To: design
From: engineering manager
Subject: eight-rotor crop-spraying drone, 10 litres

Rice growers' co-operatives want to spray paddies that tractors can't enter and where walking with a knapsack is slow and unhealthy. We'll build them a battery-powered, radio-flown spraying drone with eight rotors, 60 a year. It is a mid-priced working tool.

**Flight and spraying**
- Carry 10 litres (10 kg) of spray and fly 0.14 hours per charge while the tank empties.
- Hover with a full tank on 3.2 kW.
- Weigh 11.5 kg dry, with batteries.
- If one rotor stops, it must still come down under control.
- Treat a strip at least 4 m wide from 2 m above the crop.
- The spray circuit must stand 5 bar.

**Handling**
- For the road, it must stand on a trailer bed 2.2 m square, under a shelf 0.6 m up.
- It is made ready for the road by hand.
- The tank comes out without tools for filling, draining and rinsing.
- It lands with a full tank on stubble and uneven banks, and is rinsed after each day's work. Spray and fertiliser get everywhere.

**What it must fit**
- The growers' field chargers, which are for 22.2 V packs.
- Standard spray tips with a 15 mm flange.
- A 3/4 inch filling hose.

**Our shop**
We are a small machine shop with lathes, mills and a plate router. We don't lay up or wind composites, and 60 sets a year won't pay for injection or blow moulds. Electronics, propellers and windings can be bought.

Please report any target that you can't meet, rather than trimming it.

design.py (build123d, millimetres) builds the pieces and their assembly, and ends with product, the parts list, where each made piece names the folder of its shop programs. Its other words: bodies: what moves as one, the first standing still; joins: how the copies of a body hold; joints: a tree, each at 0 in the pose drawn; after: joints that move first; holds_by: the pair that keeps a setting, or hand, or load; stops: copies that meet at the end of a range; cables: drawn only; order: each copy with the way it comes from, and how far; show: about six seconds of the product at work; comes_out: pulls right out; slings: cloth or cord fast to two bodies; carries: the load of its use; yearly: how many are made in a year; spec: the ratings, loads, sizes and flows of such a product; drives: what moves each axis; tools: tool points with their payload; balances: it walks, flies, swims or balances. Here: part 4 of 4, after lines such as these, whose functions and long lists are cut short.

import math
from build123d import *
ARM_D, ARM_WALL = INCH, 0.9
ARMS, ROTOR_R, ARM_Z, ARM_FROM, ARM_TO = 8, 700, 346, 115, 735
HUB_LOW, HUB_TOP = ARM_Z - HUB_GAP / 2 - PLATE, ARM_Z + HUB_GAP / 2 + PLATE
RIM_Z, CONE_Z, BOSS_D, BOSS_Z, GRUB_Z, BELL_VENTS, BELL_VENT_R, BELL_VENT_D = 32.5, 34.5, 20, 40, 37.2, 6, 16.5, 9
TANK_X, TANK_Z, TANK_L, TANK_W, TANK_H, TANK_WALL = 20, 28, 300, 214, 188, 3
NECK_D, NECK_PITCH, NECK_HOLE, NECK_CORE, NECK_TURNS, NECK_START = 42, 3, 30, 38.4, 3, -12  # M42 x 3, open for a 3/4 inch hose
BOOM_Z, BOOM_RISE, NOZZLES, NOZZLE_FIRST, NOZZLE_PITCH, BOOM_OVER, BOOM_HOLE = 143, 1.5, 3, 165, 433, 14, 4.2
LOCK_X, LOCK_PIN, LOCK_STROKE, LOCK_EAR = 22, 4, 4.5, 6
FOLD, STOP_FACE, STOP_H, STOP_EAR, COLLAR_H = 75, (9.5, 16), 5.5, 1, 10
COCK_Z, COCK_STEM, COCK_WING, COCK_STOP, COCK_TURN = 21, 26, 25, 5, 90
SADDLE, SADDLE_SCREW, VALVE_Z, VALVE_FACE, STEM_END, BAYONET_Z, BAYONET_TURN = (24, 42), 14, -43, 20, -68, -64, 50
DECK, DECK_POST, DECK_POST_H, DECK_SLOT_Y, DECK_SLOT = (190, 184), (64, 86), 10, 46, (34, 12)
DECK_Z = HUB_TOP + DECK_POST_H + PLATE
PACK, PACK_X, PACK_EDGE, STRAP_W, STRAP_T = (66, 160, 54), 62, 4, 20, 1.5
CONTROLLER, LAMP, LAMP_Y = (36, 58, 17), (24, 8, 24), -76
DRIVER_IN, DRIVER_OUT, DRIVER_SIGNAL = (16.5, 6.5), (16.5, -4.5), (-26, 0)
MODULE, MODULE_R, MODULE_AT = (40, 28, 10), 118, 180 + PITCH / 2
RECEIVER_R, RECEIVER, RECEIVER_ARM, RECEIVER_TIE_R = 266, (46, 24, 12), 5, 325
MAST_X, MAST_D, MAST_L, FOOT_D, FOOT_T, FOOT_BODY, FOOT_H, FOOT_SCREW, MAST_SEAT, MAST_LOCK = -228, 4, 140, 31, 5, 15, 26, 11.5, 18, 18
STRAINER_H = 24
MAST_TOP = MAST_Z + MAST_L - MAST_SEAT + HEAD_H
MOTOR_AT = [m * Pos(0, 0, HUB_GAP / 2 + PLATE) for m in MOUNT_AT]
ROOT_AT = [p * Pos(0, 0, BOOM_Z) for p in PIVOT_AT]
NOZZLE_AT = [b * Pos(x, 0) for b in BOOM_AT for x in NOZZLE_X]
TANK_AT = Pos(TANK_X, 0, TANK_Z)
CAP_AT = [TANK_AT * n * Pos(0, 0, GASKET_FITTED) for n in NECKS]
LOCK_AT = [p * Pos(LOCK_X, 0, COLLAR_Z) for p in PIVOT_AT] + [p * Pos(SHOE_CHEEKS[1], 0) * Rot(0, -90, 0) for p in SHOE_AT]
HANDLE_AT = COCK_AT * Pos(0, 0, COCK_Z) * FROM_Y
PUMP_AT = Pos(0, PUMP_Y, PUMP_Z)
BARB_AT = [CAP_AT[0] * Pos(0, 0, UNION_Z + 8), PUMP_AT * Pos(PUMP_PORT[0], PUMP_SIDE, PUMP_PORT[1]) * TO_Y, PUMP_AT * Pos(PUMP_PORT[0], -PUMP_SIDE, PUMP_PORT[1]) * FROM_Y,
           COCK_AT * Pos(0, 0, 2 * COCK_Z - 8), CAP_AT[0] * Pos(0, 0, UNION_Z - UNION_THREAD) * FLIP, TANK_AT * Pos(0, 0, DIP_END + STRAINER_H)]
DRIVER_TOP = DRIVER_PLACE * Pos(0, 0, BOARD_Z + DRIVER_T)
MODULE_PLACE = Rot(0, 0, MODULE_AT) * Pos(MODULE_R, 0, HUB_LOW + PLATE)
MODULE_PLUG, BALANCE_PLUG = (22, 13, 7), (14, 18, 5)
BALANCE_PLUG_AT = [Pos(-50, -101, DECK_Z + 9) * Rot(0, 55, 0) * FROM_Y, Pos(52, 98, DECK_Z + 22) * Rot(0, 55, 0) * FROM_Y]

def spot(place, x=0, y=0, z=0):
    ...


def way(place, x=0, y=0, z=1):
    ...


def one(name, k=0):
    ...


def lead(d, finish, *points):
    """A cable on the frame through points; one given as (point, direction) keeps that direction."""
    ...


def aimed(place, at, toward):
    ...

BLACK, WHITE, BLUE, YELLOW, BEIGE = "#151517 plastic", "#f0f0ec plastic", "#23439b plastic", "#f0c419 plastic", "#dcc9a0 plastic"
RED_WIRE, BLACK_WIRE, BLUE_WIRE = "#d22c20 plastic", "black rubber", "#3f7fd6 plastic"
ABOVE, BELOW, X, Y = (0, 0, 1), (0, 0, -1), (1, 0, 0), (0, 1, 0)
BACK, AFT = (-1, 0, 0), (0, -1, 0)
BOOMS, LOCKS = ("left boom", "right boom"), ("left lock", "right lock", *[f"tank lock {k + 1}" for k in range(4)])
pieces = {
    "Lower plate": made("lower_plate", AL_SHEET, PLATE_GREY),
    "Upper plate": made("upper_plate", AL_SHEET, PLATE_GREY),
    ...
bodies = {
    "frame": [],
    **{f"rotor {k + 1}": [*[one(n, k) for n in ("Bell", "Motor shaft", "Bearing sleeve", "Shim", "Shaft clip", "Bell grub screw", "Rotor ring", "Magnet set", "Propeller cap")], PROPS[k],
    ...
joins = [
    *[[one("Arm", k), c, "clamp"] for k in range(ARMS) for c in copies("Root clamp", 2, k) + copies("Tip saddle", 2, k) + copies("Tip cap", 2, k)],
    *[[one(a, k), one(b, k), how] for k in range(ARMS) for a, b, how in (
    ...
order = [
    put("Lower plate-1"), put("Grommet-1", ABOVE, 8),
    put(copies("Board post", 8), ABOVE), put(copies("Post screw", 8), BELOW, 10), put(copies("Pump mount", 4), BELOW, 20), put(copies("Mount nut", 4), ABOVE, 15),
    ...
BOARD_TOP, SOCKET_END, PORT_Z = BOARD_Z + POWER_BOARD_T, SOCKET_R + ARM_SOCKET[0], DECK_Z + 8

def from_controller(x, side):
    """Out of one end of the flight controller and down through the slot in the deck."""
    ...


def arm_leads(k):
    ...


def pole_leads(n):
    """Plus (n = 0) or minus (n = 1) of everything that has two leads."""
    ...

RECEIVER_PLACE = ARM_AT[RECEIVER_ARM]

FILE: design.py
cables = [
    *[c for k in range(ARMS) for c in arm_leads(k)], *pole_leads(0), *pole_leads(1),
    lead(3, BLACK_WIRE, ((MAST_X - 22, -17, MAST_TOP + 3), (-0.6, -0.5, -0.7)), (MAST_X - 24, -19, 508), (MAST_X - 4, -8, 462), (MAST_X + 16, 6, 428), (MAST_X + 14, 12, 400), (MAST_X + 40, 34, 374),
         ((-120, 40, HUB_TOP + 4), X), ((-40, 44, HUB_TOP + 4), X), ((-14, DECK_SLOT_Y, DECK_Z), ABOVE), ((-13, CONTROLLER[1] / 2, PORT_Z + 4), AFT)),
    lead(3, "#e8862a plastic", aimed(RECEIVER_PLACE, (RECEIVER_R - RECEIVER[0] / 2, 0, ARM_D / 2 + 6), BACK), spot(RECEIVER_PLACE, 215, 0, 33), spot(RECEIVER_PLACE, 175, -22, 32),
         ((-104, -50, HUB_TOP + 4), X), ((-40, -44, HUB_TOP + 4), X), ((-14, -DECK_SLOT_Y, DECK_Z), ABOVE), ((-13, -CONTROLLER[1] / 2, PORT_Z + 4), Y)),
    lead(3, WHITE, aimed(MODULE_PLACE, (MODULE[0] / 2, 8, 5), X), aimed(MODULE_PLACE, (30, 8, 32), ABOVE), (-134, -20, 400), (-110, 70, 405), (-60, 97, 396), (-6, 78, 390), ((0, CONTROLLER[1] / 2, PORT_Z + 5), AFT)),
    lead(2, BLACK_WIRE, ((0, LAMP_Y + LAMP[1] / 2, PORT_Z + 5), Y), ((0, -CONTROLLER[1] / 2, PORT_Z + 5), Y)),
    lead(1.8, BLACK_WIRE, *from_controller(14, -1), (34, -36, 358), (78, -32, 358), aimed(DRIVER_TOP, (*DRIVER_SIGNAL, 0), BELOW)),
    lead(4, "#8a5a5a plastic", ((-40, -PACK[1] / 2, DECK_Z + 30), AFT), (-52, -103, DECK_Z + 24), aimed(BALANCE_PLUG_AT[0], (0, 0, BALANCE_PLUG[2] / 2), X)),
    lead(4, "#8a5a5a plastic", ((62, PACK[1] / 2, DECK_Z + 43), Y), (50, 97, DECK_Z + 37), aimed(BALANCE_PLUG_AT[1], (0, 0, BALANCE_PLUG[2] / 2), X)),
]

SPINS = {f"rotor {k + 1}": -1 if k % 2 else 1 for k in range(ARMS)}
product = {
    "name": "Eight-rotor crop-spraying drone, 10 litres",
    "yearly": 60,
    "pieces": pieces,
    "bodies": bodies,
    "joins": joins,
    "joints": [
        *[{"name": name, "type": "hinge", "on": "frame", "moves": name, "at": spot(m), "axis": ABOVE} for name, m in zip(SPINS, MOTOR_AT)],
        {"name": "pump", "type": "hinge", "on": "frame", "moves": "pump shaft", "at": spot(PUMP_AT), "axis": X},
        *[{"name": f"{name} fold", "type": "hinge", "on": "frame", "moves": name, "at": spot(ROOT_AT[k]), "axis": ABOVE, "range": [0, FOLD], "after": {LOCKS[k]: LOCK_STROKE},
           "holds_by": [one("Boom root", k), one("Boom leg", k)]} for k, name in enumerate(BOOMS)],  # spread, its lock holds over 10 N m; folded, the boom strap and the friction that the root's screw sets
        *[{"name": name, "type": "slide", "on": "frame", "moves": name, "at": spot(LOCK_AT[k]), "axis": way(LOCK_AT[k], z=-1), "range": [0, LOCK_STROKE], "holds_by": [one("Lock pin", k), one("Lock body", k)]}
          for k, name in enumerate(LOCKS)],
        {"name": "cock", "type": "hinge", "on": "frame", "moves": "cock", "at": spot(HANDLE_AT), "axis": AFT, "range": [0, COCK_TURN], "holds_by": ["Cock handle-1", "Cock body-1"]},
        {"name": "filler cap", "type": "screw", "on": "frame", "moves": "filler cap", "at": spot(CAP_AT[1]), "axis": way(CAP_AT[1]), "pitch": NECK_PITCH, "range": [0, 360 * (NECK_TURNS + 1)],
         "comes_out": True, "holds_by": ["Cap gasket-2", "Spout-1"]},
    ],
    "stops": [*[{"joint": f"{name} fold", "at": at, "between": [one("Boom root", k), one("Stop collar", k)]} for k, name in enumerate(BOOMS) for at in (0, FOLD)],
              *[{"joint": name, "at": at, "between": [one("Lock pin", k), one("Lock body", k)]} for k, name in enumerate(LOCKS) for at in (0, LOCK_STROKE)],
              *[{"joint": "cock", "at": at, "between": ["Cock handle-1", "Cock body-1"]} for at in (0, COCK_TURN)]],
    "slings": [["Left feed-1", "frame", "left boom"], ["Right feed-1", "frame", "right boom"]],  # hoses that bend as the booms fold
    "drives": [*[{"joint": name, "by": [one("Stator", k), one("Magnet set", k)], "rated": 0.85, "peak": 1.4, "speed": 7400 * 6} for k, name in enumerate(SPINS)],
               {"joint": "pump", "by": ["Pump motor-1", "Pump rotor-1"], "rated": 0.1, "peak": 0.2, "speed": 3000 * 6}],
    "tools": [{"on": "Tank-1", "at": spot(TANK_AT, z=TANK_H / 2), "payload_kg": 10}],
    "balances": True,
    "carries": [{"on": ["Tank-1"], "newtons": 100}],
    "cables": cables,
    "order": order,
    "show": [
        {"move": {**{name: LOCK_STROKE for name in LOCKS[:2]}, "cock": COCK_TURN}, "seconds": 0.4},
        {"move": {f"{name} fold": FOLD for name in BOOMS}, "seconds": 0.9},
        {"move": {f"{name} fold": 0 for name in BOOMS}, "seconds": 0.9},
        {"move": {**{name: 0 for name in LOCKS[:2]}, "cock": 0}, "seconds": 0.4},
        {"move": {name: s * 360 for name, s in SPINS.items()}, "seconds": 1},
        {"move": {**{name: s * 2160 for name, s in SPINS.items()}, "pump": 1080}, "seconds": 3, "steady": True},
    ],
    "spec": {"grams": 11500, "volts": 22.2, "watts": 3200, "run_hours": 0.14,
             "loads": [{"on": "Bell-1", "newtons": 57, "way": ABOVE, "at": spot(MOTOR_AT[0], z=BOSS_Z)}, {"in": "Boom-1", "bar": 5}],
             "flows": [{"of": "water", "bar": 3, "in": spot(BARB_AT[5], z=-STRAINER_H / 2), "out": spot(NOZZLE_AT[k], z=STEM_END - 6), "open": {"cock": 0}, "shut": {"cock": COCK_TURN}, "bore": 2}
                       for k in (NOZZLES - 1, 2 * NOZZLES - 1)]},
}
